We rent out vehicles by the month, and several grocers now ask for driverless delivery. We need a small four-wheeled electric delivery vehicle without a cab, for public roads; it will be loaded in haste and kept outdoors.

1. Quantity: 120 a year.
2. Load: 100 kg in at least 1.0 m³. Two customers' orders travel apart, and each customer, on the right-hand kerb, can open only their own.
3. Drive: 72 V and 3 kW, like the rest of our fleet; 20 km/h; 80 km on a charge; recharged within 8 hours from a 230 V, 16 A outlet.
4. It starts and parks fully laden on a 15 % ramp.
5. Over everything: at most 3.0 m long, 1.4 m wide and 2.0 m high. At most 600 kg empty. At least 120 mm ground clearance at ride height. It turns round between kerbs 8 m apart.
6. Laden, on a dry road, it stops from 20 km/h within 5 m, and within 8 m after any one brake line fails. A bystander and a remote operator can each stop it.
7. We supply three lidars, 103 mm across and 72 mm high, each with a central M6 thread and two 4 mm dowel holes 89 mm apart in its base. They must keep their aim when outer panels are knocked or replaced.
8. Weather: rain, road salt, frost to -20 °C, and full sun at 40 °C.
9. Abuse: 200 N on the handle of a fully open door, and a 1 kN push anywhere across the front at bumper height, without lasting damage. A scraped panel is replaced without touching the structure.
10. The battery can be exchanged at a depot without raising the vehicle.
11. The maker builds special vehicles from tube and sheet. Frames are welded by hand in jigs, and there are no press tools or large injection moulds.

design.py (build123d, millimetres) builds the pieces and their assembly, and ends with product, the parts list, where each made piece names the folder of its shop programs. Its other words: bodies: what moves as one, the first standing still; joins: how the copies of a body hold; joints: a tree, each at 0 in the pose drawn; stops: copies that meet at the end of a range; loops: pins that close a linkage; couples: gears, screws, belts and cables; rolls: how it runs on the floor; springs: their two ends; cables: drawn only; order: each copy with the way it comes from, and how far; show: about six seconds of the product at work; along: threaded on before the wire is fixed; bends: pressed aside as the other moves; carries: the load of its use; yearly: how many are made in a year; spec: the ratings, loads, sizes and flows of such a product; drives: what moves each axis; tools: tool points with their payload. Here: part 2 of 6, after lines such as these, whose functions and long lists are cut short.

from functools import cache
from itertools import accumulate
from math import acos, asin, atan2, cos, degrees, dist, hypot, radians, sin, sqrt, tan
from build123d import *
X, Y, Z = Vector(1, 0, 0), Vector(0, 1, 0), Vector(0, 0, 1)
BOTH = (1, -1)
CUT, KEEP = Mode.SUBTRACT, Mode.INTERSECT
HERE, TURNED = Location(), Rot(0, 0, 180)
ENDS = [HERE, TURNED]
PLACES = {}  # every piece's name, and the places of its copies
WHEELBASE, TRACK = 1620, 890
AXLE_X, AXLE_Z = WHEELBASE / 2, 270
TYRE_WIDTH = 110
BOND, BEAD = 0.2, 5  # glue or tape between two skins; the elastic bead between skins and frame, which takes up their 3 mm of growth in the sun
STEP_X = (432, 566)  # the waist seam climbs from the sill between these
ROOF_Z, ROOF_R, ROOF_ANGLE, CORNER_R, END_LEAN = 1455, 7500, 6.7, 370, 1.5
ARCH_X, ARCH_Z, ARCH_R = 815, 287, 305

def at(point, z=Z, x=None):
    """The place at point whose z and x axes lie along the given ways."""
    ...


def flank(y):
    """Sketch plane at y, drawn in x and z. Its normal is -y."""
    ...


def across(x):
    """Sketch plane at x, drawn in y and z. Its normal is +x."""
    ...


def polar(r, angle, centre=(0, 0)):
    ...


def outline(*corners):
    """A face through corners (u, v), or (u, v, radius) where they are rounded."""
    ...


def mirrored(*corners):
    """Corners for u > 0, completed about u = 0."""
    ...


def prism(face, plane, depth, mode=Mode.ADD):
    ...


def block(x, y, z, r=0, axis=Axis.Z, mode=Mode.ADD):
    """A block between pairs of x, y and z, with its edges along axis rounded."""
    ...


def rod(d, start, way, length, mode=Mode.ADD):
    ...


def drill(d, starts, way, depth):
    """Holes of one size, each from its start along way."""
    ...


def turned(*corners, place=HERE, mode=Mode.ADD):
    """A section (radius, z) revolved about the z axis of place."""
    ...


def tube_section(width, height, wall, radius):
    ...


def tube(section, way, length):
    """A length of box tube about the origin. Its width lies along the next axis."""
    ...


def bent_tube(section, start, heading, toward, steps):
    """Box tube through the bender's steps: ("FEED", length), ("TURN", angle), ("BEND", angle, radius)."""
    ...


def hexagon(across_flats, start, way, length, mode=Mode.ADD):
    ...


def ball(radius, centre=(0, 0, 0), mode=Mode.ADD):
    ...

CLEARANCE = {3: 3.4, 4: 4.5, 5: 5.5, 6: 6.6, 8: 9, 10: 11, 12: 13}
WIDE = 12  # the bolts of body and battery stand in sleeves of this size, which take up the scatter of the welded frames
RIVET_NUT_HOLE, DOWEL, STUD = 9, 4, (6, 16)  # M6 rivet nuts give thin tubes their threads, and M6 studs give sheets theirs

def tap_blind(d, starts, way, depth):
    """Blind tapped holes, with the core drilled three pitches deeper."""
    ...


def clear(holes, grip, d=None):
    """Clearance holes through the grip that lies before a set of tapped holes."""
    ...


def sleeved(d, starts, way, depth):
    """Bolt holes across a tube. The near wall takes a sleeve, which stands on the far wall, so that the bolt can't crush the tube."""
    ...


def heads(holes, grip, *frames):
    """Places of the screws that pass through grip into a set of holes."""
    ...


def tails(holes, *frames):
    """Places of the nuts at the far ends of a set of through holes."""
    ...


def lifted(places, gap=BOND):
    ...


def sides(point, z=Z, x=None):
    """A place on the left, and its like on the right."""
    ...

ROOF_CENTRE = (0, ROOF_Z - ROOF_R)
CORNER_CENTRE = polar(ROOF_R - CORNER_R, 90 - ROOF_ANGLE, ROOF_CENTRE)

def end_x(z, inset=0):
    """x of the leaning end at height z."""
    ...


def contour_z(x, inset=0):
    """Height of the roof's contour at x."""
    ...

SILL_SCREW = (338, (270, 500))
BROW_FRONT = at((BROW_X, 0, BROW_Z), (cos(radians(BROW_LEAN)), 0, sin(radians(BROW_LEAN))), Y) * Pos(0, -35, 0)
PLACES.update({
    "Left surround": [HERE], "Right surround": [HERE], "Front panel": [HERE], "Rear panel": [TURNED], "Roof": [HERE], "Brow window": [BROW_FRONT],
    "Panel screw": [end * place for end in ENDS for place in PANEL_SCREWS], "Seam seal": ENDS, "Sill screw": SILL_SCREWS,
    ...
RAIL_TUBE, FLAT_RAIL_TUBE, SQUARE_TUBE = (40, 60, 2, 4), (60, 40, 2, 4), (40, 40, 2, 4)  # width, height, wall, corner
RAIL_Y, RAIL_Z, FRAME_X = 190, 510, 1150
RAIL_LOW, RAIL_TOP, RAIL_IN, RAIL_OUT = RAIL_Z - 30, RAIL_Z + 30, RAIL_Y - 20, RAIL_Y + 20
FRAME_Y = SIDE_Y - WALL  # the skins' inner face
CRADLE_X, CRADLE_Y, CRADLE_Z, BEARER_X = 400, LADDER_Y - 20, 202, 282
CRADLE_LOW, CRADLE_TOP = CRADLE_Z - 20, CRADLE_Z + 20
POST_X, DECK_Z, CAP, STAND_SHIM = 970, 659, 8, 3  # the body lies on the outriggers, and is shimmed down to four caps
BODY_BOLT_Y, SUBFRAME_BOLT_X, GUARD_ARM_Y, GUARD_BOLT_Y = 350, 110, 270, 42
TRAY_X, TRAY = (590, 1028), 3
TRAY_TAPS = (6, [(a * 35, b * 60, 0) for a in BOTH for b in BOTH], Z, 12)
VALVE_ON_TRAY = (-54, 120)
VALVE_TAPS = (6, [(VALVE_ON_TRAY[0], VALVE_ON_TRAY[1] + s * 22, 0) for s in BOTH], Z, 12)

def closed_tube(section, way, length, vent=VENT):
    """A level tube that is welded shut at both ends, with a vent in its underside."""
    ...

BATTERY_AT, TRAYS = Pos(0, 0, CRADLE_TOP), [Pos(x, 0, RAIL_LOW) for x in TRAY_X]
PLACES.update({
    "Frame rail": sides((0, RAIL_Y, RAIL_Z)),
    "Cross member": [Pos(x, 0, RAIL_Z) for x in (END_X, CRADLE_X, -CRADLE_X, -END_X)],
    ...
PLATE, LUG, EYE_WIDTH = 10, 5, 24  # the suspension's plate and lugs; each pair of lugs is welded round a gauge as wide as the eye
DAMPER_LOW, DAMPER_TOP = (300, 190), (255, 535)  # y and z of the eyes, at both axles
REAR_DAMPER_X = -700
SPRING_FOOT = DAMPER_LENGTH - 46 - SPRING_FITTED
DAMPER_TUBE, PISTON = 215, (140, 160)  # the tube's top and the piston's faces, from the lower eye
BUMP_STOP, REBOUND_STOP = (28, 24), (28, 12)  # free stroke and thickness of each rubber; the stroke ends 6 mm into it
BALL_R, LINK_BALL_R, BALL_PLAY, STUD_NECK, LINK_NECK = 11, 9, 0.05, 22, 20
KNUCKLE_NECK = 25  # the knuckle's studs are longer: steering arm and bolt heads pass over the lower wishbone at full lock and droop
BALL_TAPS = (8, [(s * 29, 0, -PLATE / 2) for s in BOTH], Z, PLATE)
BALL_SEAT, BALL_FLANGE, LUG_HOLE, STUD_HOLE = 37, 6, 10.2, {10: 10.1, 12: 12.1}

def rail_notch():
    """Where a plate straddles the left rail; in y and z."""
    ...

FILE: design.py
def link_socket(x, way, radius=LINK_BALL_R):
    """A rod end at x, open along way."""
    turned((0, -radius - 5), (radius + 1, -radius - 5), (radius + 5, -radius - 1), (radius + 5, radius / 2), (0, radius / 2), place=at((x, 0, 0), way))
    ball(radius + BALL_PLAY, (x, 0, 0), CUT)


DAMPER_FEET = [(x, s * DAMPER_LOW[0], DAMPER_LOW[1]) for x in (AXLE_X, REAR_DAMPER_X) for s in BOTH]
DAMPER_HEADS = [(x, s * DAMPER_TOP[0], DAMPER_TOP[1]) for x in (AXLE_X, REAR_DAMPER_X) for s in BOTH]
DAMPERS = [at(foot, Vector(head) - Vector(foot), X) for foot, head in zip(DAMPER_FEET, DAMPER_HEADS)]
EYE_BOLTS = (10, [Vector(eye) + X * (EYE_WIDTH / 2 + LUG) for eye in DAMPER_FEET + DAMPER_HEADS], -X, EYE_WIDTH + 2 * LUG)
PLACES.update({
    "Top lug": [at((x + s * (EYE_WIDTH + LUG) / 2, 0, 0), Z, X * y) for x, y, z in DAMPER_HEADS for s in BOTH],
    "Low lug": [Pos(x + s * (EYE_WIDTH + LUG) / 2, y, z) for x, y, z in DAMPER_FEET for s in BOTH],
    "Damper body": DAMPERS, "Damper rod": DAMPERS, "Bump stop": lifted(DAMPERS, DAMPER_TUBE + BUMP_STOP[0]), "Rebound stop": lifted(DAMPERS, PISTON[1]),
    "Damper ball": [Pos(eye) for eye in DAMPER_FEET + DAMPER_HEADS],
    "Spring seat": [place * Pos(0, 0, SPRING_FOOT) for place in DAMPERS],
    "Front spring": lifted(DAMPERS[:2], SPRING_FOOT), "Rear spring": lifted(DAMPERS[2:], SPRING_FOOT),
    "Eye bolt": heads(EYE_BOLTS, 0), "Eye nut": tails(EYE_BOLTS),
})

# ---------------------------------------------------------------- front suspension and steering
LOWER_PIVOT, UPPER_PIVOT = (160, 160), (185, 380)  # y and z; each arm lies level
LOWER_BALL_Y, UPPER_BALL_Y, CASTER = 378, 350, 4  # the steering axis leans 7 degrees in and 4 back: 19 mm of trail
KNUCKLE_AT = Pos(0, 0, AXLE_Z) * Rot(0, -CASTER, 0) * Pos(0, 0, -AXLE_Z)
BALL_REACH, BALL_X = (AXLE_Z - LOWER_PIVOT[1]) / cos(radians(CASTER)), (AXLE_Z - LOWER_PIVOT[1]) * tan(radians(CASTER))  # each ball from the axle: along the knuckle, and fore and aft
PIVOT_LENGTH, PIVOT_SHIM, ARM_TUBE, PIVOT_SPACER = 160, 1, (38, 3.5), (25, 6)  # between the webs; the shims take up the weld's pull, and trim the caster
BUSH_D, BUSH_LENGTH, BUSH_FLANGE, BUSH_CORE, CORE_PROUD = 32, 40, 3, 20, 0.5
BUSH_X = PIVOT_LENGTH / 2 - PIVOT_SHIM - CORE_PROUD - BUSH_FLANGE  # the ends of the arm's tube
WEB, CHEEK, CHEEK_Y = 6, 4, 132  # the subframe is a box: two webs across, two cheeks along
PIVOT_BOLTS = (12, [(PIVOT_LENGTH / 2 + WEB, s * y, z) for y, z in (LOWER_PIVOT, UPPER_PIVOT) for s in BOTH], -X, PIVOT_LENGTH + 2 * WEB)
KNUCKLE_WIDTH, KNUCKLE_JAW, KNUCKLE_WEB, KNUCKLE_GRIP, KNUCKLE_FILLET, KNUCKLE_BEVEL = 60, 17, (399, 417), 26, 9, 20
KNUCKLE_IN, KNUCKLE_LOW, KNUCKLE_TOP = UPPER_BALL_Y - KNUCKLE_JAW, AXLE_Z - BALL_REACH + KNUCKLE_NECK, AXLE_Z + BALL_REACH - KNUCKLE_NECK
STEERING_ARM, SHOULDER = 12, (10, 25)  # the arm's plate; fitted bolts to ISO 7379 carry its torque
STEERING_ARM_Z = KNUCKLE_LOW + KNUCKLE_GRIP - STEERING_ARM
STEERING_ARM_BOLTS = (SHOULDER[0], [(s * 21, LOWER_BALL_Y - 3, KNUCKLE_LOW) for s in BOTH], Z, KNUCKLE_GRIP)
CALIPER_BOLT_Y, CALIPER_BOLT_Z, CALIPER_GRIP = sum(KNUCKLE_WEB) / 2, 45, 14
# At the rack's stop the wheels stand at 33 and 30 degrees; the tie rod keeps a lever of 75 mm or more, and stays 13 mm or more short of dead centre.
TIE_BALL = (-145, 346, STEERING_ARM_Z + STEERING_ARM + STUD_NECK)  # the arms point in toward the rear axle, for the inner wheel to turn further
TIE_END = (KNUCKLE_AT * Pos(TIE_BALL)).position
RACK_X, RACK_BALL_Y, RACK_TRAVEL, RACK_HALF, PINION_R = -125, 178, 75, 76, 8
TIE_LENGTH = dist((TIE_END.X, TIE_END.Y), (RACK_X, RACK_BALL_Y))
TIE_ANGLE, TIE_D, RACK_D = degrees(atan2(RACK_X - TIE_END.X, TIE_END.Y - RACK_BALL_Y)), 14, 40
GAITER_R, GAITER_WALL, GAITER_CUFF, GAITER_FOLDS, GAITER_REACH = (18, 28), 1.2, 12, 12, 52  # root and crest; it reaches so far along the tie rod, and works between 79 and 229 long
GAITER_CLAMP, GAITER_SEAT = (7, 0.8), (38, 3)  # width and thickness of the band; diameter of the groove in the housing, and the bead beyond it
RACK_FOOT = -RACK_X - PIVOT_LENGTH / 2 - WEB
RACK_TAPS = (8, [(RACK_FOOT, a * 45, b * 16) for a in BOTH for b in BOTH], -X, 16)
PINION_X, RACK_TOP, STEERING_SPIGOT = -8.2 - PINION_R, 62, (40, 3)
STEERING_MOTOR_TAPS = (8, [(PINION_X + 12, s * 62, RACK_TOP) for s in BOTH], -Z, 12)
SUBFRAME_BOLTS = (12, [(a * SUBFRAME_BOLT_X, b * RAIL_Y, RAIL_TOP) for a in BOTH for b in BOTH], -Z, 60 + PLATE)
SUBFRAME_TOP = RAIL_LOW - PLATE


def make_subframe_web():
    """The rear one carries the rack; the key reaches its screws through the front one."""
    (low_y, low_z), (high_y, high_z), waist, window = LOWER_PIVOT, UPPER_PIVOT, CHEEK_Y + 12, CHEEK_Y - 24
    with BuildPart() as part:
        prism(outline(*mirrored((low_y + 24, low_z - 24, 20), (low_y + 24, low_z + 20, 20), (waist, 215, 20), (waist, 300, 30), (high_y + 24, high_z - 25, 30), (high_y + 24, SUBFRAME_TOP))), across(-WEB / 2), WEB)
        prism(outline(*mirrored((60, 275, 20), (window, 325, 20), (window, SUBFRAME_TOP - 40, 20))), across(-WEB / 2), WEB, CUT)
        drill(12.5, [(-WEB, y, z) for x, y, z in PIVOT_BOLTS[1]], X, 2 * WEB)
        drill(CLEARANCE[8], [(-WEB, y, TIE_END.Z + z) for x, y, z in RACK_TAPS[1]], X, 2 * WEB)
    return part.part


def make_subframe_cheek():
    """Carries the braking force from the pivots up to the foot, in its own plane."""
    with BuildPart() as part:
        block((-PIVOT_LENGTH / 2, PIVOT_LENGTH / 2), (-CHEEK / 2, CHEEK / 2), (LOWER_PIVOT[1] - 16, SUBFRAME_TOP))
    return part.part


def make_subframe_foot():
    ear, inner = SUBFRAME_BOLT_X + 22, CHEEK_Y - 10 - RAIL_Y
    with BuildPart() as part:
        prism(outline(*mirrored((PIVOT_LENGTH / 2 + WEB + 8, inner, 10), (ear, -24, 10), (ear, 26, 10))), Plane.XY, -PLATE)
        drill(CLEARANCE[12], [(s * SUBFRAME_BOLT_X, 0, 0) for s in BOTH], -Z, PLATE)
    return part.part


def wishbone(pivot, seat, edge, window):
    """A level arm from its pivot tube to the seat of its ball joint. It is turned over for the right side."""
    x, reach = seat[0], seat[1] - pivot[0]
    root, flank_, tip, *left = mirrored((70, ARM_TUBE[0] / 2), edge, (40, reach + 28, 24))
    with BuildPart() as part:
        prism(outline(root, flank_, *[(u + x, v, r) for u, v, r in (tip, left[0])], *left[1:]), Plane.XY.offset(-PLATE / 2), PLATE)
        prism(outline(*mirrored(*window)), Plane.XY.offset(-PLATE / 2), PLATE, CUT)
        drill(BALL_SEAT, [(x, reach, -PLATE)], Z, 2 * PLATE)
        drill(8, [(x + u, reach, w) for u, v, w in BALL_TAPS[1]], Z, PLATE)
    return part.part


def make_lower_wishbone():
    return wishbone(LOWER_PIVOT, (BALL_X, LOWER_BALL_Y), (48, 150, 60), [(38, 42, 10), (22, 104, 14)])


def make_upper_wishbone():
    """The damper stands through its window."""
    return wishbone(UPPER_PIVOT, (-BALL_X, UPPER_BALL_Y), (68, 130, 60), [(47, 38, 14), (46, 140, 40)])


def make_pivot_tube():
    with BuildPart() as part:
        rod(ARM_TUBE[0], (-BUSH_X, 0, 0), X, 2 * BUSH_X)
        drill(BUSH_D, [(-BUSH_X, 0, 0)], X, 2 * BUSH_X)
    return part.part


def make_pivot_bush():
    """Shell and rubber. The rubber twists as the arm swings, so nothing slides or wants grease."""
    bore, shell = BUSH_CORE / 2 + 0.04, BUSH_D / 2 + 0.03
    with BuildPart() as part:
        turned((bore, BUSH_FLANGE), (ARM_TUBE[0] / 2 - 1, BUSH_FLANGE), (ARM_TUBE[0] / 2 - 1, 0), (shell, 0), (shell, 1 - BUSH_LENGTH), (shell - 1, -BUSH_LENGTH), (bore, -BUSH_LENGTH))
    return part.part


def make_pivot_core():
    with BuildPart() as part:
        rod(BUSH_CORE, (0, 0, -BUSH_LENGTH - CORE_PROUD), Z, BUSH_LENGTH + BUSH_FLANGE + 2 * CORE_PROUD)
        drill(12.1, [(0, 0, -BUSH_LENGTH - CORE_PROUD)], Z, 2 * BUSH_LENGTH)
    return part.part


def make_pivot_spacer():
    """Between the two cores, so that the bolt clamps them."""
    half = BUSH_X - BUSH_LENGTH - CORE_PROUD
    with BuildPart() as part:
        rod(PIVOT_SPACER[0], (-half, 0, 0), X, 2 * half)
        drill(PIVOT_SPACER[0] - 2 * PIVOT_SPACER[1], [(-half, 0, 0)], X, 2 * half)
    return part.part


def knuckle_outline():
    (web, face), top_seat, low_in = KNUCKLE_WEB, KNUCKLE_TOP - KNUCKLE_GRIP, LOWER_BALL_Y - KNUCKLE_JAW
    return outline((low_in, KNUCKLE_LOW, 4), (face, KNUCKLE_LOW, 18), (face, KNUCKLE_TOP, 22), (KNUCKLE_IN, KNUCKLE_TOP, 4), (KNUCKLE_IN, top_seat, 4),
                   (web, top_seat, KNUCKLE_FILLET), (web, STEERING_ARM_Z, KNUCKLE_FILLET), (low_in, STEERING_ARM_Z, 4))


def knuckle_bevel(side):
    return (side * KNUCKLE_WIDTH / 2, KNUCKLE_IN + KNUCKLE_BEVEL), (side * (KNUCKLE_WIDTH / 2 - KNUCKLE_BEVEL), KNUCKLE_IN)


def make_knuckle():
    """One piece for both sides: the caliper's holes are tapped in both edges. The upper jaw's bevels pass the spring at full lock and droop."""
    with BuildPart() as part:
        prism(knuckle_outline(), across(-KNUCKLE_WIDTH / 2), KNUCKLE_WIDTH)
        for s in BOTH:
            prism(outline(*knuckle_bevel(s), (s * KNUCKLE_WIDTH / 2, KNUCKLE_IN)), Plane.XY.offset(KNUCKLE_TOP), -KNUCKLE_GRIP, CUT)
        drill(JOURNAL, [(0, KNUCKLE_WEB[1], AXLE_Z)], -Y, 20)
        drill(STUD_HOLE[12], [(0, LOWER_BALL_Y, KNUCKLE_LOW), (0, UPPER_BALL_Y, KNUCKLE_TOP - KNUCKLE_GRIP)], Z, KNUCKLE_GRIP)
        drill(*STEERING_ARM_BOLTS)
        for s in BOTH:
            tap_blind(8, [(s * KNUCKLE_WIDTH / 2, CALIPER_BOLT_Y, AXLE_Z + k * CALIPER_BOLT_Z) for k in BOTH], X * -s, 19)
    return part.part


def make_steering_arm():
    """Its waist passes the damper's lug at full lock and droop."""
    (x, y, z), back = TIE_BALL, KNUCKLE_WEB[0] - KNUCKLE_FILLET
    with BuildPart() as part:
        prism(outline((33, back, 8), (-70, back, 30), (x - 22, y + 14, 14), (x - 14, y - 22, 14), (-55, LOWER_BALL_Y - 22, 30), (33, LOWER_BALL_Y - 20, 8)), Plane.XY.offset(-STEERING_ARM / 2), STEERING_ARM)
        drill(STUD_HOLE[12], [(0, LOWER_BALL_Y, PLATE), (x, y, PLATE)], -Z, 2 * PLATE)
        drill(SHOULDER[0], [(u, v, PLATE) for u, v, w in STEERING_ARM_BOLTS[1]], -Z, 2 * PLATE)
    return part.part


def make_shoulder_bolt():
    r, length = SHOULDER[0] / 2 - 0.015, SHOULDER[1]
    with BuildPart() as part:
        turned((0, 7), (8, 7), (8, 0), (r, 0), (r, -length), (4, -length), (4, -length - 13), (0, -length - 13))
        hexagon(5, (0, 0, 7), -Z, 4, CUT)
    return part.part


def rack_section(play):
    """The rack bar seen from its end: round, with the toothed flat toward the pinion."""
    with BuildSketch() as sketch:
        Circle(11 + play)
        with Locations((-18 - play, 0)):
            Rectangle(20, 30, mode=CUT)
    return sketch.sketch.face()


def motor_flange():
    return outline((40, -30, 20), (22, -76, 14), (0, -76, 14), (-40, -20, 30), (-40, 20, 30), (0, 76, 14), (22, 76, 14), (40, 30, 20))


def make_rack_housing():
    """A groove at each end seats a gaiter."""
    (seat, bead), groove = GAITER_SEAT, RACK_HALF - GAITER_SEAT[1] - GAITER_CUFF
    with BuildPart() as part:
        for s in BOTH:
            turned((0, 0), (RACK_D / 2, 0), (RACK_D / 2, groove), (seat / 2, groove), (seat / 2, RACK_HALF - bead), (RACK_D / 2, RACK_HALF - bead + 1), (RACK_D / 2, RACK_HALF), (0, RACK_HALF), place=at((0, 0, 0), Y * s))
        turned((0, -30), (18, -30), (22, -24), (22, RACK_TOP - 20), (32, RACK_TOP - 12), (0, RACK_TOP - 12), place=Pos(PINION_X, 0, 0))
        prism(motor_flange(), Plane((PINION_X, 0, RACK_TOP)), -12)
        for s in BOTH:
            block((0, RACK_FOOT), (s * 33, s * 57), (-27, 27), 8, Axis.X)
        prism(rack_section(0.05), flank(RACK_HALF), 2 * RACK_HALF, CUT)
        turned((0, -24), (6.05, -24), (6.05, -14.1), (PINION_R + 0.5, -14.1), (PINION_R + 0.5, 14.1), (6.05, 14.1), (6.05, RACK_TOP), (0, RACK_TOP), place=Pos(PINION_X, 0, 0), mode=CUT)
        drill(STEERING_SPIGOT[0] + 0.05, [(PINION_X, 0, RACK_TOP)], -Z, STEERING_SPIGOT[1] + 0.5)
        drill(*RACK_TAPS)
        drill(*STEERING_MOTOR_TAPS)
    return part.part


def make_rack_bar():
    """Its collars are the end stops."""
    stop = RACK_HALF + RACK_TRAVEL
    with BuildPart() as part:
        prism(rack_section(0), flank(stop), 2 * stop)
        for s in BOTH:
            turned((0, stop), (14, stop), (14, stop + 6), (LINK_BALL_R / 2, stop + 12), (LINK_BALL_R / 2, RACK_BALL_Y), (0, RACK_BALL_Y), place=at((0, 0, 0), Y * s))
            ball(LINK_BALL_R, (0, s * RACK_BALL_Y, 0))
    return part.part


def make_rack_pinion():
    with BuildPart() as part:
        turned((0, -23), (6, -23), (6, -14), (PINION_R, -14), (PINION_R, 14), (6, 14), (6, RACK_TOP + 1), (0, RACK_TOP + 1))
        hexagon(10, (0, 0, RACK_TOP + 1), Z, 24)  # the spline
    return part.part


def make_tie_rod():
    with BuildPart() as part:
        rod(TIE_D, (12, 0, 0), X, TIE_LENGTH - 26)
        hexagon(19, (TIE_LENGTH - 62, 0, 0), X, 9)  # toe lock nut
        rod(18, (TIE_LENGTH - 53, 0, 0), X, 40)
        link_socket(0, -X)
        link_socket(TIE_LENGTH, -Z, BALL_R)
    return part.part


def along_rack(distance):
    """The place at a distance from the housing's left end: along the bar, and from its ball on along the tie rod. z points outward."""
    past = distance + RACK_HALF - RACK_BALL_Y
    return Pos(0, RACK_BALL_Y, 0) * Rot(0, 0, TIE_ANGLE * (past > 0)) * at((0, past, 0), Y)


def gaiter_body(outset):
    """A cuff on the housing, the folds, and a cuff on the tie rod."""
    (seat, bead), length, flanks = GAITER_SEAT, RACK_BALL_Y - RACK_HALF + GAITER_REACH, 2 * GAITER_FOLDS
    folds = [(length * k / flanks, GAITER_R[k % 2] - 7 * (k > flanks - 3)) for k in range(1, flanks)]  # the last one is smaller
    rings = [(-bead - GAITER_CUFF, seat / 2), (-bead, seat / 2), (1 - bead, RACK_D / 2), (0, RACK_D / 2), *folds, (length, TIE_D / 2), (length + GAITER_CUFF, TIE_D / 2)]
    return Solid.make_loft([along_rack(distance) * Wire.make_circle(r + outset) for distance, r in rings], ruled=True)


def make_gaiter():
    """Blow-moulded; it keeps grit and water off the bar and its inner ball joint. It is turned over for the right side."""
    with BuildPart() as part:
        add(gaiter_body(GAITER_WALL))
        add(gaiter_body(0), mode=CUT)
    return part.part


def gaiter_clamp(seat):
    """Its ear is pinched shut, so that the band squeezes the cuff."""
    (width, band), r = GAITER_CLAMP, seat / 2 + 0.8 * GAITER_WALL
    with BuildPart() as part:
        rod(2 * (r + band), (0, 0, -width / 2), Z, width)
        block((-r - 4, -r), (-3, 3), (-width / 2, width / 2), 1)
        drill(2 * r, [(0, 0, -width / 2)], Z, width)
    return part.part


def make_steering_motor():
    """Worm gear motor with its angle sensor on top; z is the pinion's axis."""
    with BuildPart() as part:
        prism(motor_flange(), Plane.XY, 8)
        turned((0, 0), (32, 0), (32, 44), (52, 52), (52, 84), (30, 90), (30, 108), (0, 108))
        turned((0, -40), (18, -40), (18, 50), (38, 56), (38, 170, 6), (0, 170), place=at((-52, 0, 68), Y))
        block((-96, -60), (70, 150), (100, 122), 6)  # driver
        rod(STEERING_SPIGOT[0], (0, 0, 0), -Z, STEERING_SPIGOT[1])
        turned((0, -STEERING_SPIGOT[1]), (12.05, -STEERING_SPIGOT[1]), (12.05, 53.9), (45, 53.9), (45, 78.1), (12.05, 78.1), (12.05, 88), (0, 88), mode=CUT)
        drill(CLEARANCE[8], [(x - PINION_X, y, 0) for x, y, z in STEERING_MOTOR_TAPS[1]], Z, 8)
    return part.part


def make_steering_output():
    with BuildPart() as part:
        turned((0, 1), (12, 1), (12, 54), (42, 54), (42, 78), (12, 78), (12, 86), (0, 86))
        hexagon(10, (0, 0, 1), Z, 24, CUT)
    return part.part


FRONT = Pos(AXLE_X, 0, 0)
CORNERS = [FRONT, FRONT * TURNED]
KNUCKLES = [FRONT * KNUCKLE_AT * end for end in ENDS]
PIVOTS = [corner * Pos(0, *pivot) for pivot in (LOWER_PIVOT, UPPER_PIVOT) for corner in CORNERS]
BUSHES = [pivot * at((s * BUSH_X, 0, 0), X * s, Z * -s) for pivot in PIVOTS for s in BOTH]
BALL_STUDS = [knuckle * at((0, y, AXLE_Z - s * BALL_REACH), Z * s) for y, s in ((LOWER_BALL_Y, 1), (UPPER_BALL_Y, -1)) for knuckle in KNUCKLES]
BALL_JOINTS = [at(stud.position, Z * s) for stud, s in zip(BALL_STUDS, (1, 1, -1, -1))]
RACK_AT = FRONT * Pos(RACK_X, 0, TIE_END.Z)
GAITERS = [RACK_AT, RACK_AT * Rot(180, 0, 0)]
TIE_STUDS = [KNUCKLES[0] * place for place in sides(TIE_BALL, -Z)]
PLACES.update({
    "Subframe web": [FRONT * Pos(s * (PIVOT_LENGTH + WEB) / 2, 0, 0) for s in BOTH],
    "Subframe cheek": [corner * Pos(0, CHEEK_Y, 0) for corner in CORNERS],
    "Subframe foot": [corner * Pos(0, RAIL_Y, RAIL_LOW) for corner in CORNERS],
    "Subframe sleeve": heads(SUBFRAME_BOLTS, 0, FRONT), "Subframe bolt": heads(SUBFRAME_BOLTS, 0, FRONT), "Subframe nut": tails(SUBFRAME_BOLTS, FRONT),
    **{name: [at(pivot.position, Z * s) for pivot, s in zip(pivots, BOTH)] for name, pivots in (("Lower wishbone", PIVOTS[:2]), ("Upper wishbone", PIVOTS[2:]))},
    "Pivot tube": PIVOTS, "Pivot spacer": PIVOTS, "Pivot bush": BUSHES, "Pivot core": BUSHES, "Pivot shim": lifted(BUSHES, BUSH_FLANGE + CORE_PROUD),
    "Pivot bolt": heads(PIVOT_BOLTS, 0, FRONT), "Pivot bolt nut": tails(PIVOT_BOLTS, FRONT),
    "Ball housing": BALL_JOINTS, "Ball stud": BALL_STUDS, "Ball nut": lifted(BALL_STUDS, KNUCKLE_NECK + KNUCKLE_GRIP),
    "Knuckle": KNUCKLES,
    "Steering arm": [KNUCKLES[0] * at((0, 0, STEERING_ARM_Z + STEERING_ARM / 2), Z * s) for s in BOTH],
    "Shoulder bolt": heads(STEERING_ARM_BOLTS, 0, *KNUCKLES), "Shoulder nut": tails(STEERING_ARM_BOLTS, *KNUCKLES),
    "Rack housing": [RACK_AT], "Rack bar": [RACK_AT], "Rack pinion": [RACK_AT * Pos(PINION_X, 0, 0)],
    "Rack screw": heads(RACK_TAPS, WEB, RACK_AT), "Gaiter": GAITERS,
    "Gaiter clamp": [place * along_rack(-GAITER_SEAT[1] - GAITER_CUFF / 2) for place in GAITERS],
    "Gaiter clip": [place * along_rack(RACK_BALL_Y - RACK_HALF + GAITER_REACH + GAITER_CUFF / 2) for place in GAITERS],
    "Tie rod": [FRONT * place for place in sides((RACK_X, RACK_BALL_Y, TIE_END.Z), Z, (TIE_END.X - RACK_X, TIE_END.Y - RACK_BALL_Y, 0))],
    "Tie stud": TIE_STUDS, "Tie nut": lifted(TIE_STUDS, STUD_NECK + STEERING_ARM),
    "Steering motor": [RACK_AT * Pos(PINION_X, 0, RACK_TOP)], "Steering output": [RACK_AT * Pos(PINION_X, 0, RACK_TOP)],
    "Steering motor screw": heads(STEERING_MOTOR_TAPS, 8, RACK_AT),
})

# ---------------------------------------------------------------- hubs, brakes and wheels; z runs outward from the vehicle's middle
JOURNAL, BEARING_D, BEARING_WIDTH, COLLAR = 25, 52, 43, 6  # a small car's sealed wheel bearing with two rows of taper rollers
HUB_SEAT = BEARING_D - 0.04  # P7: the outer ring turns under the load
BEARING_AT = KNUCKLE_WEB[1] + COLLAR
NUT_AT = BEARING_AT + BEARING_WIDTH + COLLAR
STUB_HEAD, STUB_FLATS, STUB_RELIEF, STUB_END = (40, 8), 36, (16.4, 5), 497
HUB_BARREL, HUB_FLANGE, HUB_FACE, HUB_PILOT, HUB_ENDS, HUB_BORE = 68, (126, 12), 462, 60, (KNUCKLE_WEB[1] + 1, 476), 44
CIRCLIP, CIRCLIP_GROOVE = (55, 2), 2.15  # DIN 472 52 x 2
WHEEL_TAPS = (12, [(*polar(50, 45 + 90 * k), HUB_FACE) for k in range(4)], -Z, HUB_FLANGE[1])  # 4 x M12 x 1.5 on a 100 circle
WHEEL_PITCH, WHEEL_CONE, WHEEL_BOLT = 1.5, 23, 29  # the bolts seat on 60 degree cones
DISC_TAP = (6, [(50, 0, HUB_FACE)], -Z, HUB_FLANGE[1])  # a countersunk screw keeps the disc's holes in line while the wheel is off
DISC_D, DISC_RING, DISC_HAT, WHEEL_GRIP = 220, (434, 440), 5, 18
# The cylinder's outer chamber works both front brakes, the inner one both rear brakes, so either circuit alone stops the vehicle straight: at 0.58 or 0.30 g.
# The front axle brakes with 51 N a bar, the rear with 28, and above 15 bar the valve passes on only a quarter of the rise: the front locks first, laden or empty, wet or dry.
PISTONS = {"Caliper": 34, "Rear caliper": 25}
BRAKE_INLET, BARREL_D, BARREL_Z, CHAMBER_Y = (0, 30, 98), 36, 35, {"front": 135, "rear": 105}
VALVE, VALVE_PORT, VALVE_PITCH = (28, 64, 50), 6, 20  # its block; the height of its unions, and the pitch of a circuit's two outlets
CALIPER_Y = (401, 413, 460)  # the cylinder's end, and the body's faces
RIM_R, RIM_WIDTH, SPOKES = 216, 90, 6  # 17 x 3.5 inch
WHEEL_CLOCK = (6, -6)


def make_stub_axle():
    head, shoulder, r = KNUCKLE_WEB[0], NUT_AT - 2, JOURNAL / 2
    with BuildPart() as part:
        turned((0, head - STUB_HEAD[1]), (STUB_HEAD[0] / 2, head - STUB_HEAD[1]), (STUB_HEAD[0] / 2, head), (r, head), (r, shoulder - 1), (r - 1, shoulder), (STUB_RELIEF[0] / 2, shoulder),
               (STUB_RELIEF[0] / 2, shoulder + STUB_RELIEF[1]), (10, shoulder + STUB_RELIEF[1]), (10, STUB_END - 2), (8, STUB_END), (0, STUB_END))
        block((-STUB_FLATS / 2, STUB_FLATS / 2), (-30, 30), (0, STUB_END), mode=KEEP)  # spanner flats
    return part.part


def make_bearing_collar():
    with BuildPart() as part:
        turned((JOURNAL / 2 + 0.1, 0), (16, 0), (16, COLLAR), (JOURNAL / 2 + 0.1, COLLAR))
    return part.part


def make_bearing_inner():
    with BuildPart() as part:
        turned((JOURNAL / 2, 0), (16.8, 0), (16.8, BEARING_WIDTH), (JOURNAL / 2, BEARING_WIDTH))
    return part.part


def make_bearing_outer():
    with BuildPart() as part:
        turned((17.1, 0), (BEARING_D / 2, 0), (BEARING_D / 2, BEARING_WIDTH), (17.1, BEARING_WIDTH))
    return part.part


def make_circlip():
    with BuildPart() as part:
        turned((22.5, 0), (CIRCLIP[0] / 2, 0), (CIRCLIP[0] / 2, CIRCLIP[1]), (22.5, CIRCLIP[1]))
        block((0, 30), (-5, 5), (0, CIRCLIP[1]), mode=CUT)
    return part.part


def flange_corners():
    """The wheel flange and its pilot, from the barrel outward."""
    back, rim = HUB_FACE - HUB_FLANGE[1], HUB_FLANGE[0] / 2
    return [(HUB_BARREL / 2, back), (rim, back), (rim, HUB_FACE), (HUB_PILOT / 2 - 0.05, HUB_FACE), (HUB_PILOT / 2 - 0.05, HUB_ENDS[1] - 1), (HUB_PILOT / 2 - 1.05, HUB_ENDS[1])]


def make_hub():
    seat, shoulder, groove = HUB_SEAT / 2, BEARING_AT + BEARING_WIDTH, BEARING_AT
    with BuildPart() as part:
        turned((HUB_BARREL / 2, HUB_ENDS[0]), *flange_corners(), (HUB_BORE / 2, HUB_ENDS[1]), (HUB_BORE / 2, shoulder), (seat, shoulder), (seat, groove), (CIRCLIP[0] / 2, groove),
               (CIRCLIP[0] / 2, groove - CIRCLIP_GROOVE), (seat, groove - CIRCLIP_GROOVE), (seat, HUB_ENDS[0] + 0.5), (seat + 0.5, HUB_ENDS[0]))
        drill(*WHEEL_TAPS)
        drill(*DISC_TAP)
    return part.part

def make_brake_disc():
    with BuildPart() as part:
        turned((HUB_PILOT / 2, HUB_FACE), (65, HUB_FACE), (65, DISC_RING[0]), (DISC_D / 2, DISC_RING[0]), (DISC_D / 2, DISC_RING[1]), (70, DISC_RING[1]), (70, HUB_FACE + DISC_HAT), (HUB_PILOT / 2, HUB_FACE + DISC_HAT))
        clear(WHEEL_TAPS, DISC_HAT)
        clear(DISC_TAP, DISC_HAT)
        turned((0, -0.62 * DISC_TAP[0]), (DISC_TAP[0] / 2, -0.62 * DISC_TAP[0]), (1.12 * DISC_TAP[0], 0), (0, 0), place=heads(DISC_TAP, DISC_HAT)[0], mode=CUT)
        drill(7, [(*polar(85 + 13 * (k % 2), 15 * k), DISC_RING[0]) for k in range(24)], Z, 6)
    return part.part


def caliper(name):
    """Radial mount; x runs from the wheel's centre to the rear."""
    foot = KNUCKLE_WIDTH / 2
    with BuildPart() as part:
        prism(outline((78, -34, 8), (122, -48, 14), (138, 0, 90), (122, 48, 14), (78, 34, 8)), Plane.XY.offset(CALIPER_Y[1]), CALIPER_Y[2] - CALIPER_Y[1])
        fillet(part.edges().group_by(Axis.Z)[-1], 6)
        rod(PISTONS[name] + 8, (100, 0, CALIPER_Y[0]), Z, CALIPER_Y[1] - CALIPER_Y[0])  # cylinder
        prism(outline((foot, -56), (foot + CALIPER_GRIP, -56), (foot + CALIPER_GRIP, -34), (90, -30), (90, 30), (foot + CALIPER_GRIP, 34), (foot + CALIPER_GRIP, 56), (foot, 56)), Plane.XY.offset(KNUCKLE_WEB[0]), 18)
        drill(DISC_D + 4, [(0, 0, DISC_RING[0] - 0.2)], Z, 6.4)
        drill(CLEARANCE[8], [(foot, s * CALIPER_BOLT_Z, CALIPER_BOLT_Y) for s in BOTH], X, CALIPER_GRIP)
    return part.part


def make_caliper():
    return caliper("Caliper")


def make_rear_caliper():
    return caliper("Rear caliper")


def wheel_cone():
    r = WHEEL_TAPS[0] / 2
    depth = (WHEEL_CONE / 2 - r) / tan(radians(30))
    return (0, -depth), (r, -depth), (WHEEL_CONE / 2, 0), (0, 0)


def make_wheel_bolt():
    with BuildPart() as part:
        turned(*wheel_cone())
        rod(WHEEL_CONE, (0, 0, 0), Z, 2)
        hexagon(17, (0, 0, 2), Z, 11)
        rod(WHEEL_TAPS[0], (0, 0, 0), -Z, WHEEL_BOLT)
    return part.part


def make_wheel():
    face, (inner, outer) = HUB_FACE + DISC_HAT, (TRACK / 2 - RIM_WIDTH / 2, TRACK / 2 + RIM_WIDTH / 2)
    sections = [across(r) * outline((-w, low), (w, low), (w, high - 9), (w - 9, high), (9 - w, high), (-w, high - 9)) for r, w, low, high in ((40, 22, face + 1, 495), (RIM_R - 4, 18, 477, 493))]
    with BuildPart() as part:
        turned((RIM_R + 12, outer + 6), (RIM_R + 12, outer), (RIM_R, outer), (RIM_R, outer - 16), (RIM_R - 13, outer - 22), (RIM_R - 13, inner + 25), (RIM_R, inner + 16), (RIM_R, inner), (RIM_R + 12, inner),
               (RIM_R + 12, inner - 5), (RIM_R - 5, inner - 5), (RIM_R - 5, inner + 13), (RIM_R - 18, inner + 22), (RIM_R - 18, outer - 19), (RIM_R - 9, outer - 13), (RIM_R - 5, outer + 6))
        turned((0, face), (68, face), (68, face + 12), (46, face + 26), (34, face + 27), (32, 500), (0, 501))
        spoke = Solid.make_loft([s.outer_wire() for s in sections], ruled=True)
        add([spoke.rotate(Axis.Z, 360 / SPOKES * k) for k in range(SPOKES)])
        turned((0, face), (HUB_PILOT / 2, face), (HUB_PILOT / 2, face + 10), (20, face + 22), (20, STUB_END + 1), (0, STUB_END + 1), mode=CUT)
        clear(WHEEL_TAPS, WHEEL_GRIP)
        drill(26, [(x, y, z + WHEEL_GRIP) for x, y, z in WHEEL_TAPS[1]], Z, 25)
        for seat in heads(WHEEL_TAPS, WHEEL_GRIP):
            turned(*wheel_cone(), place=seat, mode=CUT)
        rod(9, (*polar(RIM_R - 16, 90), outer - 24), (0, -1, 1), 26)  # valve
    return part.part


def make_tyre():
    mid, half, bead = TRACK / 2, TYRE_WIDTH / 2, RIM_WIDTH / 2
    wall = [(RIM_R, bead), (RIM_R + 13, bead), (RIM_R + 19, half, 6), (AXLE_Z - 4, half, 17), (AXLE_Z, 25)]
    inside = [(RIM_R, bead - 9), (RIM_R + 17, bead - 8), (RIM_R + 24, half - 7), (AXLE_Z - 18, half - 8), (AXLE_Z - 11, 28)]
    side = lambda corners, s: [(r, mid + s * z, *rest) for r, z, *rest in corners]
    with BuildPart() as part:
        turned(*side(wall, 1), *side(wall, -1)[::-1], *side(inside, -1), *side(inside, 1)[::-1])
        for z in (mid - 21, mid, mid + 21):
            turned((AXLE_Z - 4, z - 2), (AXLE_Z + 1, z - 3), (AXLE_Z + 1, z + 3), (AXLE_Z - 4, z + 2), mode=CUT)
    return part.part


def make_brake_actuator():
    """Electric tandem master cylinder. Its fluid comes by a hose from the reservoir in the front bay."""
    with BuildPart() as part:
        block((-50, 50), (-75, 75), (0, 70), 8)
        rod(68, (0, -75, 40), -Y, 80)
        rod(BARREL_D, (0, 75, BARREL_Z), Y, 70)
        block((-18, 18), (0, 60), (70, 86), 10)  # inlet chamber, with a wall between the two circuits
        rod(10, BRAKE_INLET, -Z, 12)
        drill(*TRAY_TAPS)
    return part.part


def valve_port(circuit, side=0):
    """The mouth of a circuit's inlet, or of its left (1) or right (-1) outlet, and the way that it faces."""
    (x, y), (length, width, height) = VALVE_ON_TRAY, VALVE
    start, way = ((x + length / 2, BARREL_Z), X) if not side else ((x, height), Z) if circuit == "front" else ((x - length / 2, BARREL_Z), -X)
    return Vector(start[0], CHAMBER_Y[circuit] + side * VALVE_PITCH / 2, start[1]) + way * VALVE_PORT, way


def make_brake_valve():
    """Shares each circuit between its two wheels, and holds back the rear pressure unless the front circuit fails."""
    (x, y), (length, width, height) = VALVE_ON_TRAY, VALVE
    with BuildPart() as part:
        block((x - length / 2, x + length / 2), (y - width / 2, y + width / 2), (0, height), 2)
        for mouth, way in (valve_port(circuit, side) for circuit in CHAMBER_Y for side in (0, *BOTH)):
            hexagon(11, mouth, -way, VALVE_PORT)
        drill(*VALVE_TAPS)
    return part.part


def make_backup_battery():
    with BuildPart() as part:
        block((-65, 65), (-98, 98), (0, 95), 6)
        for s in BOTH:
            rod(12, (25, s * 55, 95), Z, 10)
        drill(*TRAY_TAPS)
    return part.part


AXLES = [end * at((0, 0, AXLE_Z), Y * s, -X) for end in (KNUCKLES[0], Pos(-AXLE_X, 0, 0)) for s in BOTH]  # front left, front right, rear left, rear right
WHEELS = [at((x, 0, AXLE_Z), Y * s, (sin(radians(a)), 0, cos(radians(a)))) for x, a in zip((AXLE_X, -AXLE_X), WHEEL_CLOCK) for s in BOTH]
outboard = lambda *distances: [axle * Pos(0, 0, z) for axle in AXLES[:2] for z in distances]
PLACES.update({
    "Stub axle": AXLES[:2], "Hub": WHEELS[:2], "Hub nut": outboard(NUT_AT), "Circlip": outboard(BEARING_AT - CIRCLIP[1]),
    "Bearing collar": outboard(KNUCKLE_WEB[1], NUT_AT - COLLAR), "Bearing inner": outboard(BEARING_AT), "Bearing outer": outboard(BEARING_AT),
    "Brake disc": WHEELS, "Disc screw": heads(DISC_TAP, DISC_HAT, *WHEELS), "Wheel": WHEELS, "Tyre": WHEELS, "Wheel bolt": heads(WHEEL_TAPS, WHEEL_GRIP, *WHEELS),
    "Caliper": AXLES[:2], "Rear caliper": AXLES[2:],
    "Caliper screw": [axle * at((KNUCKLE_WIDTH / 2 + CALIPER_GRIP, s * CALIPER_BOLT_Z, CALIPER_BOLT_Y), X) for axle in AXLES for s in BOTH],
    "Brake actuator": TRAYS[:1], "Brake valve": TRAYS[:1], "Backup battery": TRAYS[1:], "Tray screw": heads(TRAY_TAPS, TRAY, *TRAYS) + heads(VALVE_TAPS, TRAY, TRAYS[0]),
})

# ---------------------------------------------------------------- rear axle, about its own middle
REAR_PIVOT = (-462, 0, CRADLE_TOP - STUD_NECK)
TRAILING_TUBE, TRAILING_Y, TRAILING_X, TRAILING_R = (30, 30, 3, 5), 240, (-855, -725, -490), 90  # its ends, knees and nose
TRAILING_Z = REAR_PIVOT[2] - PLATE / 2 - 15
SADDLE_TAPS = (10, [(a * 24, b * TRAILING_Y, TRAILING_Z + 15 - AXLE_Z) for b in BOTH for a in BOTH], Z, 22)
ROD_X, ROD_Z, ROD_Y = -925, 300, (-300, RAIL_Y)  # the lateral rod, from axle to frame
YOKE = 16  # width of the rod hanger's cheeks beside the rail
GEARS, GEAR_LINE, GEAR_GAP = ((70, 20), (54, 15.75)), 25, 0.2  # pitch radii of both stages: 12 to 1
AXLE_RATIO = GEARS[0][0] / GEARS[0][1] * GEARS[1][0] / GEARS[1][1]
MIDDLE_SHAFT, INPUT_SHAFT = (polar(r, GEAR_LINE) for r in (sum(GEARS[0]) + GEAR_GAP, sum(GEARS[0] + GEARS[1]) + 2 * GEAR_GAP))
CASE_Y, FINAL_Y, FIRST_Y, MOTOR_Y, MOTOR_LENGTH = (-172, -80), (-125, -95), (-160, -135), -68, 200
MOTOR_TAPS = (8, [(x, MOTOR_Y, z) for x, z in (polar(97, GEAR_LINE + 45 + 90 * k, INPUT_SHAFT) for k in range(4))], -Y, 12)
MOTOR_SPIGOT, MOTOR_GLANDS = (110, 3), [(98, -62, z) for z in (122, 150, 178)]  # the flange's spigot; the mouths of the phase cables' glands
PARKING_BRAKE = (150, 55)  # size 12: diameter and length, with three M6 on a 132 circle. Its 32 Nm hold the laden vehicle on a 22 % slope, and are too little to lock the wheels
PARKING_BRAKE_TAPS = (6, [(*polar(66, 60 + 120 * k), MOTOR_LENGTH) for k in range(3)], -Z, 12)
AXLE_CALIPER_TAPS = (8, [(-KNUCKLE_WIDTH / 2, a * CALIPER_BOLT_Y, b * CALIPER_BOLT_Z) for a in BOTH for b in BOTH], X, 19)


def trailing_steps():
    end, knee, nose = TRAILING_X
    angle, run = degrees(atan2(TRAILING_Y, nose - knee)), hypot(TRAILING_Y, nose - knee)
    a, b = (TRAILING_R * tan(radians(turn / 2)) for turn in (angle, 180 - 2 * angle))
    leg = [("FEED", knee - end - a), ("BEND", angle, TRAILING_R), ("FEED", run - a - b)]
    return (end, TRAILING_Y, TRAILING_Z), X, -Y, [*leg, ("BEND", 180 - 2 * angle, TRAILING_R), *leg[::-1]]


def make_trailing_frame():
    with BuildPart() as part:
        bent_tube(TRAILING_TUBE, *trailing_steps())
        sleeved(10, [(x - AXLE_X, y, z + AXLE_Z) for x, y, z in SADDLE_TAPS[1]], -Z, 30)
    return part.part


def make_saddle():
    """Under the trailing frame's leg; it carries the damper."""
    with BuildPart() as part:
        prism(outline((TRAILING_X[0] - 6, TRAILING_Y - 24, 8), (REAR_DAMPER_X + 32, TRAILING_Y - 56, 12), (REAR_DAMPER_X + 32, DAMPER_LOW[0] + 30, 12), (REAR_DAMPER_X - 32, DAMPER_LOW[0] + 30, 20),
                      (TRAILING_X[0] - 6, TRAILING_Y + 24, 8)), Plane.XY.offset(-PLATE / 2), PLATE)
        drill(CLEARANCE[10], [(x - AXLE_X, y, PLATE) for x, y, z in SADDLE_TAPS[1] if y > 0], -Z, 2 * PLATE)
    return part.part


def make_trailing_nose():
    with BuildPart() as part:
        prism(outline(*mirrored((62, -105, 12), (42, 27, 22))), Plane.XY.offset(-PLATE / 2), PLATE)
        drill(BALL_SEAT, [(0, 0, -PLATE)], Z, 2 * PLATE)
        drill(*BALL_TAPS)
    return part.part


def make_pivot_bracket():
    reach = -CRADLE_X + 12 - REAR_PIVOT[0]
    with BuildPart() as part:
        prism(outline(*mirrored((22, -22, 18), (75, reach - 30, 12), (75, reach, 6))), Plane.XY, PLATE)
        drill(STUD_HOLE[12], [(0, 0, 0)], Z, PLATE)
    return part.part


def make_rod_hanger():
    """A yoke, welded to the rail's underside and up both its flanks, so that the rod's moment can't rack the thin walls."""
    y, inner, outer, knee, top = ROD_Y[1], RAIL_IN - YOKE, RAIL_OUT + YOKE, RAIL_LOW - YOKE, RAIL_TOP - RAIL_TUBE[3]
    with BuildPart() as part:
        prism(outline((y - 20, ROD_Z - 22, 18), (y + 22, ROD_Z - 22, 18), (outer, knee, 20), (outer, top, 8), (inner, top, 8), (inner, knee, 20)), across(0), PLATE)
        prism(rail_notch(), across(0), PLATE, CUT)
        drill(STUD_HOLE[10], [(0, y, ROD_Z)], X, PLATE)
    return part.part


def make_lateral_rod():
    length = ROD_Y[1] - ROD_Y[0]
    with BuildPart() as part:
        rod(18, (11, 0, 0), X, length - 22)
        link_socket(0, Z)
        link_socket(length, Z)
    return part.part


def gear_case(wall):
    """Round the three wheels of the reducer."""
    with BuildSketch() as sketch:
        for centre, r in (((0, 0), GEARS[0][0]), (MIDDLE_SHAFT, GEARS[1][0]), (INPUT_SHAFT, 34)):
            with Locations(centre):
                Circle(r + 5 + wall)
    return sketch.sketch.face()


def make_transaxle():
    ear = ROD_X + LINK_NECK + AXLE_X
    with BuildPart() as part:
        prism(gear_case(7), flank(CASE_Y[1]), CASE_Y[1] - CASE_Y[0])
        prism(gear_case(15), flank(-126), 8)  # the flange between the case's halves
        rod(56, (0, -KNUCKLE_WEB[1], 0), Y, 2 * KNUCKLE_WEB[1])
        turned((0, -60), (36, -60), (52, -46), (52, 46), (36, 60), (0, 60), place=at((0, 0, 0), Y))
        turned((0, -110), (40, -110), (106, MOTOR_Y - 12), (106, MOTOR_Y), (0, MOTOR_Y), place=at((INPUT_SHAFT[0], 0, INPUT_SHAFT[1]), Y))
        rod(18, (0, -105, 70), Z, 26)  # filler and breather
        for s in BOTH:
            block((-KNUCKLE_WIDTH / 2, KNUCKLE_WIDTH / 2), (s * KNUCKLE_WEB[0], s * KNUCKLE_WEB[1]), (-60, 60), 8, Axis.Y)
            block((-40, 40), (s * (TRAILING_Y - 18), s * (TRAILING_Y + 18)), (SADDLE_TAPS[1][0][2], -5), 6)
        block((ear, 0), (ROD_Y[0] - 40, ROD_Y[0] - 30), (-10, ROD_Z - AXLE_Z + 20), 6, Axis.Y)
        block((ear, ear + PLATE), (ROD_Y[0] - 40, ROD_Y[0] + 20), (ROD_Z - AXLE_Z - 20, ROD_Z - AXLE_Z + 20), 8, Axis.X)
        prism(gear_case(0), flank(CASE_Y[1] - 10), CASE_Y[1] - CASE_Y[0] - 20, CUT)
        turned((0, -92), (20.05, -92), (20.05, -40.1), (46, -40.1), (46, 40.1), (0, 40.1), place=at((0, 0, 0), Y), mode=CUT)
        drill(JOURNAL + 0.1, [(0, -KNUCKLE_WEB[1], 0)], Y, 2 * KNUCKLE_WEB[1])
        for s in BOTH:
            drill(44.2, [(0, s * 389.9, 0)], Y * s, 15.2)  # wheel bearing
        drill(15.1, [(MIDDLE_SHAFT[0], CASE_Y[0] + 3, MIDDLE_SHAFT[1])], Y, CASE_Y[1] - CASE_Y[0] - 6)
        drill(15.1, [(INPUT_SHAFT[0], CASE_Y[0] + 3, INPUT_SHAFT[1])], Y, 20)
        drill(26.1, [(INPUT_SHAFT[0], MOTOR_Y, INPUT_SHAFT[1])], -Y, 30)
        drill(MOTOR_SPIGOT[0] + 0.04, [(INPUT_SHAFT[0], MOTOR_Y, INPUT_SHAFT[1])], -Y, MOTOR_SPIGOT[1] + 0.5)
        drill(STUD_HOLE[10], [(ear, ROD_Y[0], ROD_Z - AXLE_Z)], X, PLATE)
        for holes in (SADDLE_TAPS, MOTOR_TAPS, AXLE_CALIPER_TAPS):
            drill(*holes)
    return part.part


def make_half_shaft():
    with BuildPart() as part:
        turned((0, 8), (JOURNAL / 2, 8), (JOURNAL / 2, 390), (22, 390), (22, 405), (JOURNAL / 2, 405), (JOURNAL / 2, HUB_ENDS[0]), (20, HUB_ENDS[0]), (22, 440), *flange_corners(), (0, HUB_ENDS[1]))
        drill(*WHEEL_TAPS)
        drill(*DISC_TAP)
    return part.part


def make_differential():
    """Cage and final wheel."""
    bore = JOURNAL / 2 + 0.05
    with BuildPart() as part:
        turned((bore, FINAL_Y[0]), (GEARS[0][0], FINAL_Y[0]), (GEARS[0][0], FINAL_Y[1]), (20, FINAL_Y[1]), (20, -40), (36, -40), (44, -26), (44, 26), (36, 40), (bore, 40))
    return part.part


def shaft_end(y, s):
    """A journal in the case's wall at y, with its shoulder."""
    return [(0, y + 6 * s), (7.5, y + 6 * s), (7.5, y - 0.1 * s), (11, y - 0.1 * s)]


def make_middle_shaft():
    with BuildPart() as part:
        turned(*shaft_end(CASE_Y[0] + 10, -1), (11, FIRST_Y[0]), (GEARS[1][0], FIRST_Y[0]), (GEARS[1][0], FIRST_Y[1]), (11, FIRST_Y[1]), (11, FINAL_Y[0]), (GEARS[0][1], FINAL_Y[0]),
               (GEARS[0][1], FINAL_Y[1]), (11, FINAL_Y[1]), *shaft_end(CASE_Y[1] - 10, 1)[::-1])
    return part.part


def make_input_pinion():
    with BuildPart() as part:
        turned(*shaft_end(CASE_Y[0] + 10, -1), (11, FIRST_Y[0]), (GEARS[1][1], FIRST_Y[0]), (GEARS[1][1], FIRST_Y[1]), (11, FIRST_Y[1]), (11, -100), (17, -100), (17, CASE_Y[1] - 10.1),
               (13, CASE_Y[1] - 10.1), (13, MOTOR_Y - 1), (0, MOTOR_Y - 1))
        hexagon(16, (0, 0, MOTOR_Y - 1), -Z, 28, CUT)  # the spline
    return part.part


def make_traction_motor():
    """z runs from the flange to the tail, x up."""
    ears = [polar(97, 45 + 90 * k - GEAR_LINE) for k in range(4)]
    with BuildPart() as part:
        turned((0, 0), (85, 0), (85, 26), (82, 26), (82, MOTOR_LENGTH - 40), (85, MOTOR_LENGTH - 40), (85, MOTOR_LENGTH, 2), (0, MOTOR_LENGTH))
        for ear in ears:
            rod(26, (*ear, 0), Z, 10)
            rod(26, (0.85 * ear[0], 0.85 * ear[1], 0), Z, 10)
        turned((MOTOR_SPIGOT[0] / 2 - 10, 0), (MOTOR_SPIGOT[0] / 2 - 10, -MOTOR_SPIGOT[1]), (MOTOR_SPIGOT[0] / 2 - 0.5, -MOTOR_SPIGOT[1]), (MOTOR_SPIGOT[0] / 2, 0.5 - MOTOR_SPIGOT[1]), (MOTOR_SPIGOT[0] / 2, 0))
        block((66, 114), (-44, 44), (104, 196), 8, Axis.X)  # closed terminal box
        block((114, 118), (-47, 47), (101, 199), 10, Axis.X)  # its lid
        for gland in MOTOR_GLANDS:
            hexagon(22, gland, Y, 18)
        rod(16, (92, 0, 104), -Z, 14)  # sealed plug of resolver and winding sensor
        turned((0, 0), (10.05, 0), (10.05, 19.9), (50.5, 19.9), (50.5, 170.1), (10.05, 170.1), (10.05, MOTOR_LENGTH), (0, MOTOR_LENGTH), mode=CUT)
        drill(CLEARANCE[8], [(*ear, 0) for ear in ears], Z, 10)
        drill(*PARKING_BRAKE_TAPS)
    return part.part


def make_traction_rotor():
    with BuildPart() as part:
        turned((0, -1), (10, -1), (10, 20), (18, 20), (18, 40), (50, 40), (50, 150), (18, 150), (18, 170), (10, 170), (10, MOTOR_LENGTH + 25), (0, MOTOR_LENGTH + 25))
        hexagon(16, (0, 0, -1), -Z, 28)
    return part.part


def make_parking_brake():
    """The rotor's splined hub in it is left out"""
    r, length = PARKING_BRAKE[0] / 2, PARKING_BRAKE[1]
    with BuildPart() as part:
        turned((10.5, 0), (r, 0), (r, length, 2), (0, length), (0, 28), (10.5, 28))
        block((-6, 6), (r - 10, r + 40), (30, 38), 3)  # release lever, for towing
        drill(CLEARANCE[6], [(x, y, 0) for x, y, z in PARKING_BRAKE_TAPS[1]], Z, length)
    return part.part


REAR = Pos(-AXLE_X, 0, AXLE_Z)
REAR_BALL = at(REAR_PIVOT, Z, -Y)
on_shaft = lambda centre, y=0: REAR * at((centre[0], y, centre[1]), Y, Z)
MOTOR_AT = on_shaft(INPUT_SHAFT, MOTOR_Y)
ROD_STUDS = [at((ROD_X, y, ROD_Z), X, Y) for y in ROD_Y]
PLACES.update({
    "Trailing frame": [HERE], "Saddle": [at((0, 0, TRAILING_Z - 15 - PLATE / 2), Z * s) for s in BOTH], "Trailing nose": [REAR_BALL],
    "Saddle sleeve": [REAR * Pos(start) for start in SADDLE_TAPS[1]], "Saddle bolt": heads(SADDLE_TAPS, 30 + PLATE, REAR),
    "Pivot bracket": [REAR_BALL * Pos(0, 0, STUD_NECK)], "Pivot housing": [REAR_BALL], "Pivot stud": [REAR_BALL], "Pivot nut": [REAR_BALL * Pos(0, 0, STUD_NECK + PLATE)],
    "Ball joint screw": heads(BALL_TAPS, BALL_FLANGE, *BALL_JOINTS, REAR_BALL),
    "Rod hanger": [Pos(ROD_X + LINK_NECK, 0, 0)], "Lateral rod": ROD_STUDS[:1], "Rod stud": ROD_STUDS, "Rod nut": [place * Pos(0, 0, LINK_NECK + PLATE) for place in ROD_STUDS],
    "Transaxle": [REAR], "Half shaft": WHEELS[2:], "Differential": [on_shaft((0, 0))], "Middle shaft": [on_shaft(MIDDLE_SHAFT)], "Input pinion": [on_shaft(INPUT_SHAFT)],
    "Traction motor": [MOTOR_AT], "Traction rotor": [MOTOR_AT], "Motor screw": heads(MOTOR_TAPS, 10, REAR),
    "Parking brake": [MOTOR_AT * Pos(0, 0, MOTOR_LENGTH)], "Parking brake screw": heads(PARKING_BRAKE_TAPS, PARKING_BRAKE[1], MOTOR_AT),
})

# ---------------------------------------------------------------- body frame and cargo liner
BODY_TUBE, DOOR_X = (30, 30, 2, 3), 948  # the doors' hinge edges lie at DOOR_X
SIDE_TUBE = (30, 30 - BEAD, 2, 3)  # under the bonded skins: it leaves room for the bead
TUBE_Y, SIDE_TUBE_Y, PLATE_Y, SHEET = FRAME_Y - 15, FRAME_Y - BEAD - SIDE_TUBE[1] / 2, FRAME_Y - 32, 2  # middle of the door posts and of the side tubes; inner face of the side plates
FLOOR_Z, WAIST_R, ARCH_INSET = RAIL_TOP + 15, 90, 75
LINER_TUBE_X, END_TUBE_X, TOP_TUBE_Z, CEILING_BOW, CEILING_Z = 2 * ARCH_X - POST_X, 1136, 1255, 700, 1332
DISPLAY_TUBE_Z, DISPLAY_BOLT_Y, LINER_SCREW_Y = (810, 1060), 350, 355
LINER_HALF, LINER_FOOT_Z, LINER_FOOT_Y = 320, (262, 330), [LINER_SCREW_Y + s * 55 for s in BOTH]  # each leg has two screws at its foot: on a bracket, and on the corner stay
CORNER_STAY, CORNER_FLANGE, CORNER_LEAD = 3, (27, 385), (450, 622)  # its sheet; its flange's width and length; y and z of the sonar's lead
CORNER_EDGE = Plane((ARCH_X + LINER_HALF, 480, DECK_Z - 17), X, (0, sin(radians(2)), -cos(radians(2))))  # the flange's face leans out with the fender's flare
SKIRT_POST_X, SKIRT_POST_LOW, SHELF_Z, SHELF_SHEET = 344, 232, 980, 1.5
SKIRT_POST_Z = (FLOOR_Z - 15 + SKIRT_POST_LOW) / 2
PILLAR_SCREWS = [(975, 692), (975, 982), (975, 1255), (1129, 692)]
ROOF_RAIL_Y, ROOF_RAIL_GAP, ROOF_POST, ROOF_POST_D = 365, 10, 70, 20
RAIL_STATIONS = [Pos(x, 0, ROOF_Z) for x in (-290, -100)] + [Pos(0, 0, ROOF_CENTRE[1]) * Rot(0, 4.3, 0) * Pos(0, 0, ROOF_R)]  # where the rails are bolted
BULKHEAD_X, BULKHEAD = POST_X + 15, 3
LATCH_Z, LATCH_LEAD, RELEASE_LEAD, LATCH_BOLTS = 1040, (50, -405), (42, -430), (6, [(7, -378, s * 20) for s in BOTH], -X, 14)
BAY_FLOOR_Z, LOOM_X, LOOM_SLOT = DECK_Z + 15, 1102, (22, 330)  # the looms rise into each bay through a slot in its floor
FAN, FAN_BORE, FAN_HOLES = (80, 38), 76, [(a * 71.5 / 2, b * 71.5 / 2, 0) for a in BOTH for b in BOTH]  # a standard 80 mm fan
INTAKE, EXHAUST = (1039, 0), (1040, -195)  # each in its own bay's floor; the intake lies over the backup battery's tray, between the splash plates
FILTER, FILTER_RIM = (84, 280, 25), 4  # 207 cm2 lie open
AIR_BOX_STUDS = [(0, s * 158, 0) for s in BOTH]
SPLASH_Y, SPLASH_X, SPLASH_LOW = 239, 880, RAIL_TOP - 20
RESERVOIR, RESERVOIR_STUDS = (1178, 345), [(0, s * 42, 0) for s in BOTH]
BROW_CAMERA_X, BRACKET_STUDS, BRACKET_SHEET = 1120, [(s * 80, TOP_TUBE_Z - 3, 0) for s in BOTH], 3
BRACKET_TOP = round(BROW_FRONT.position.Z) - 16


def arch_steps():
    foot, radius = DECK_Z - 15, CORNER_R - ARCH_INSET
    straight = (polar(radius, END_LEAN, CORNER_CENTRE)[1] - foot) / cos(radians(END_LEAN))
    end = [("FEED", straight), ("BEND", 90 - END_LEAN - ROOF_ANGLE, radius)]
    up = Vector(-sin(radians(END_LEAN)), 0, cos(radians(END_LEAN)))
    return (end_x(foot, ARCH_INSET), 0, foot), up, up.cross(Y), [*end, ("BEND", 2 * ROOF_ANGLE, ROOF_R - ARCH_INSET), *end[::-1]]


def make_arch():
    with BuildPart() as part:
        bent_tube(SIDE_TUBE, *arch_steps())
        drill(RIVET_NUT_HOLE, [(s * PILLAR_SCREWS[3][0], SIDE_TUBE[1] / 2, PILLAR_SCREWS[3][1]) for s in BOTH], -Y, 5)
    return part.part


def waist_steps():
    start, rise, run = end_x(DECK_Z + 15, ARCH_INSET + 15), DECK_Z - FLOOR_Z, STEP_X[1] - STEP_X[0]
    angle = degrees(atan2(rise, run))
    knee = WAIST_R * tan(radians(angle / 2))
    step = [("FEED", start - STEP_X[1] - knee), ("BEND", angle, WAIST_R), ("FEED", hypot(rise, run) - 2 * knee), ("TURN", 180), ("BEND", angle, WAIST_R)]
    return (-start, 0, DECK_Z), X, -Z, [*step, ("FEED", 2 * (STEP_X[0] - knee)), *step[::-1]]


def make_waist_rail():
    with BuildPart() as part:
        bent_tube(SIDE_TUBE, *waist_steps())
    return part.part


POST_TOPS = [contour_z(POST_X + s * 15, ARCH_INSET + 15) for s in (-1, 1)]


def make_door_post():
    """Mitred under the arch. The holes for the rivet nuts go through, so one piece suits all four corners."""
    with BuildPart() as part:
        prism(tube_section(*BODY_TUBE), Plane.XY.offset(DECK_Z + 15), POST_TOPS[0] - DECK_Z)
        split(bisect_by=Plane((0, 0, sum(POST_TOPS) / 2), z_dir=(POST_TOPS[0] - POST_TOPS[1], 0, 30)), keep=Keep.BOTTOM)
        drill(RIVET_NUT_HOLE, [(x - POST_X, -15, z) for x, z in PILLAR_SCREWS[:3]], Y, 30)
    return part.part


def make_skirt_post():
    with BuildPart() as part:
        tube(SIDE_TUBE, Z, FLOOR_Z - 15 - SKIRT_POST_LOW)
        drill(RIVET_NUT_HOLE, [(SILL_SCREW[0] - SKIRT_POST_X, -15, z - SKIRT_POST_Z) for z in SILL_SCREW[1]], Y, 30)
    return part.part


def make_cross_tube():
    return closed_tube(BODY_TUBE, Y, 2 * PLATE_Y)


def make_floor_tube():
    with BuildPart() as part:
        tube(BODY_TUBE, Y, 2 * PLATE_Y)
        sleeved(WIDE, [(0, s * BODY_BOLT_Y, 15) for s in BOTH], -Z, 30)
    return part.part


def make_deck_tube():
    with BuildPart() as part:
        tube(BODY_TUBE, Y, 2 * PLATE_Y)
        sleeved(WIDE, [(0, s * RAIL_Y, 15) for s in BOTH], -Z, 30)
        drill(RIVET_NUT_HOLE, [(0, s * LINER_SCREW_Y, -15) for s in BOTH], Z, 5)
    return part.part
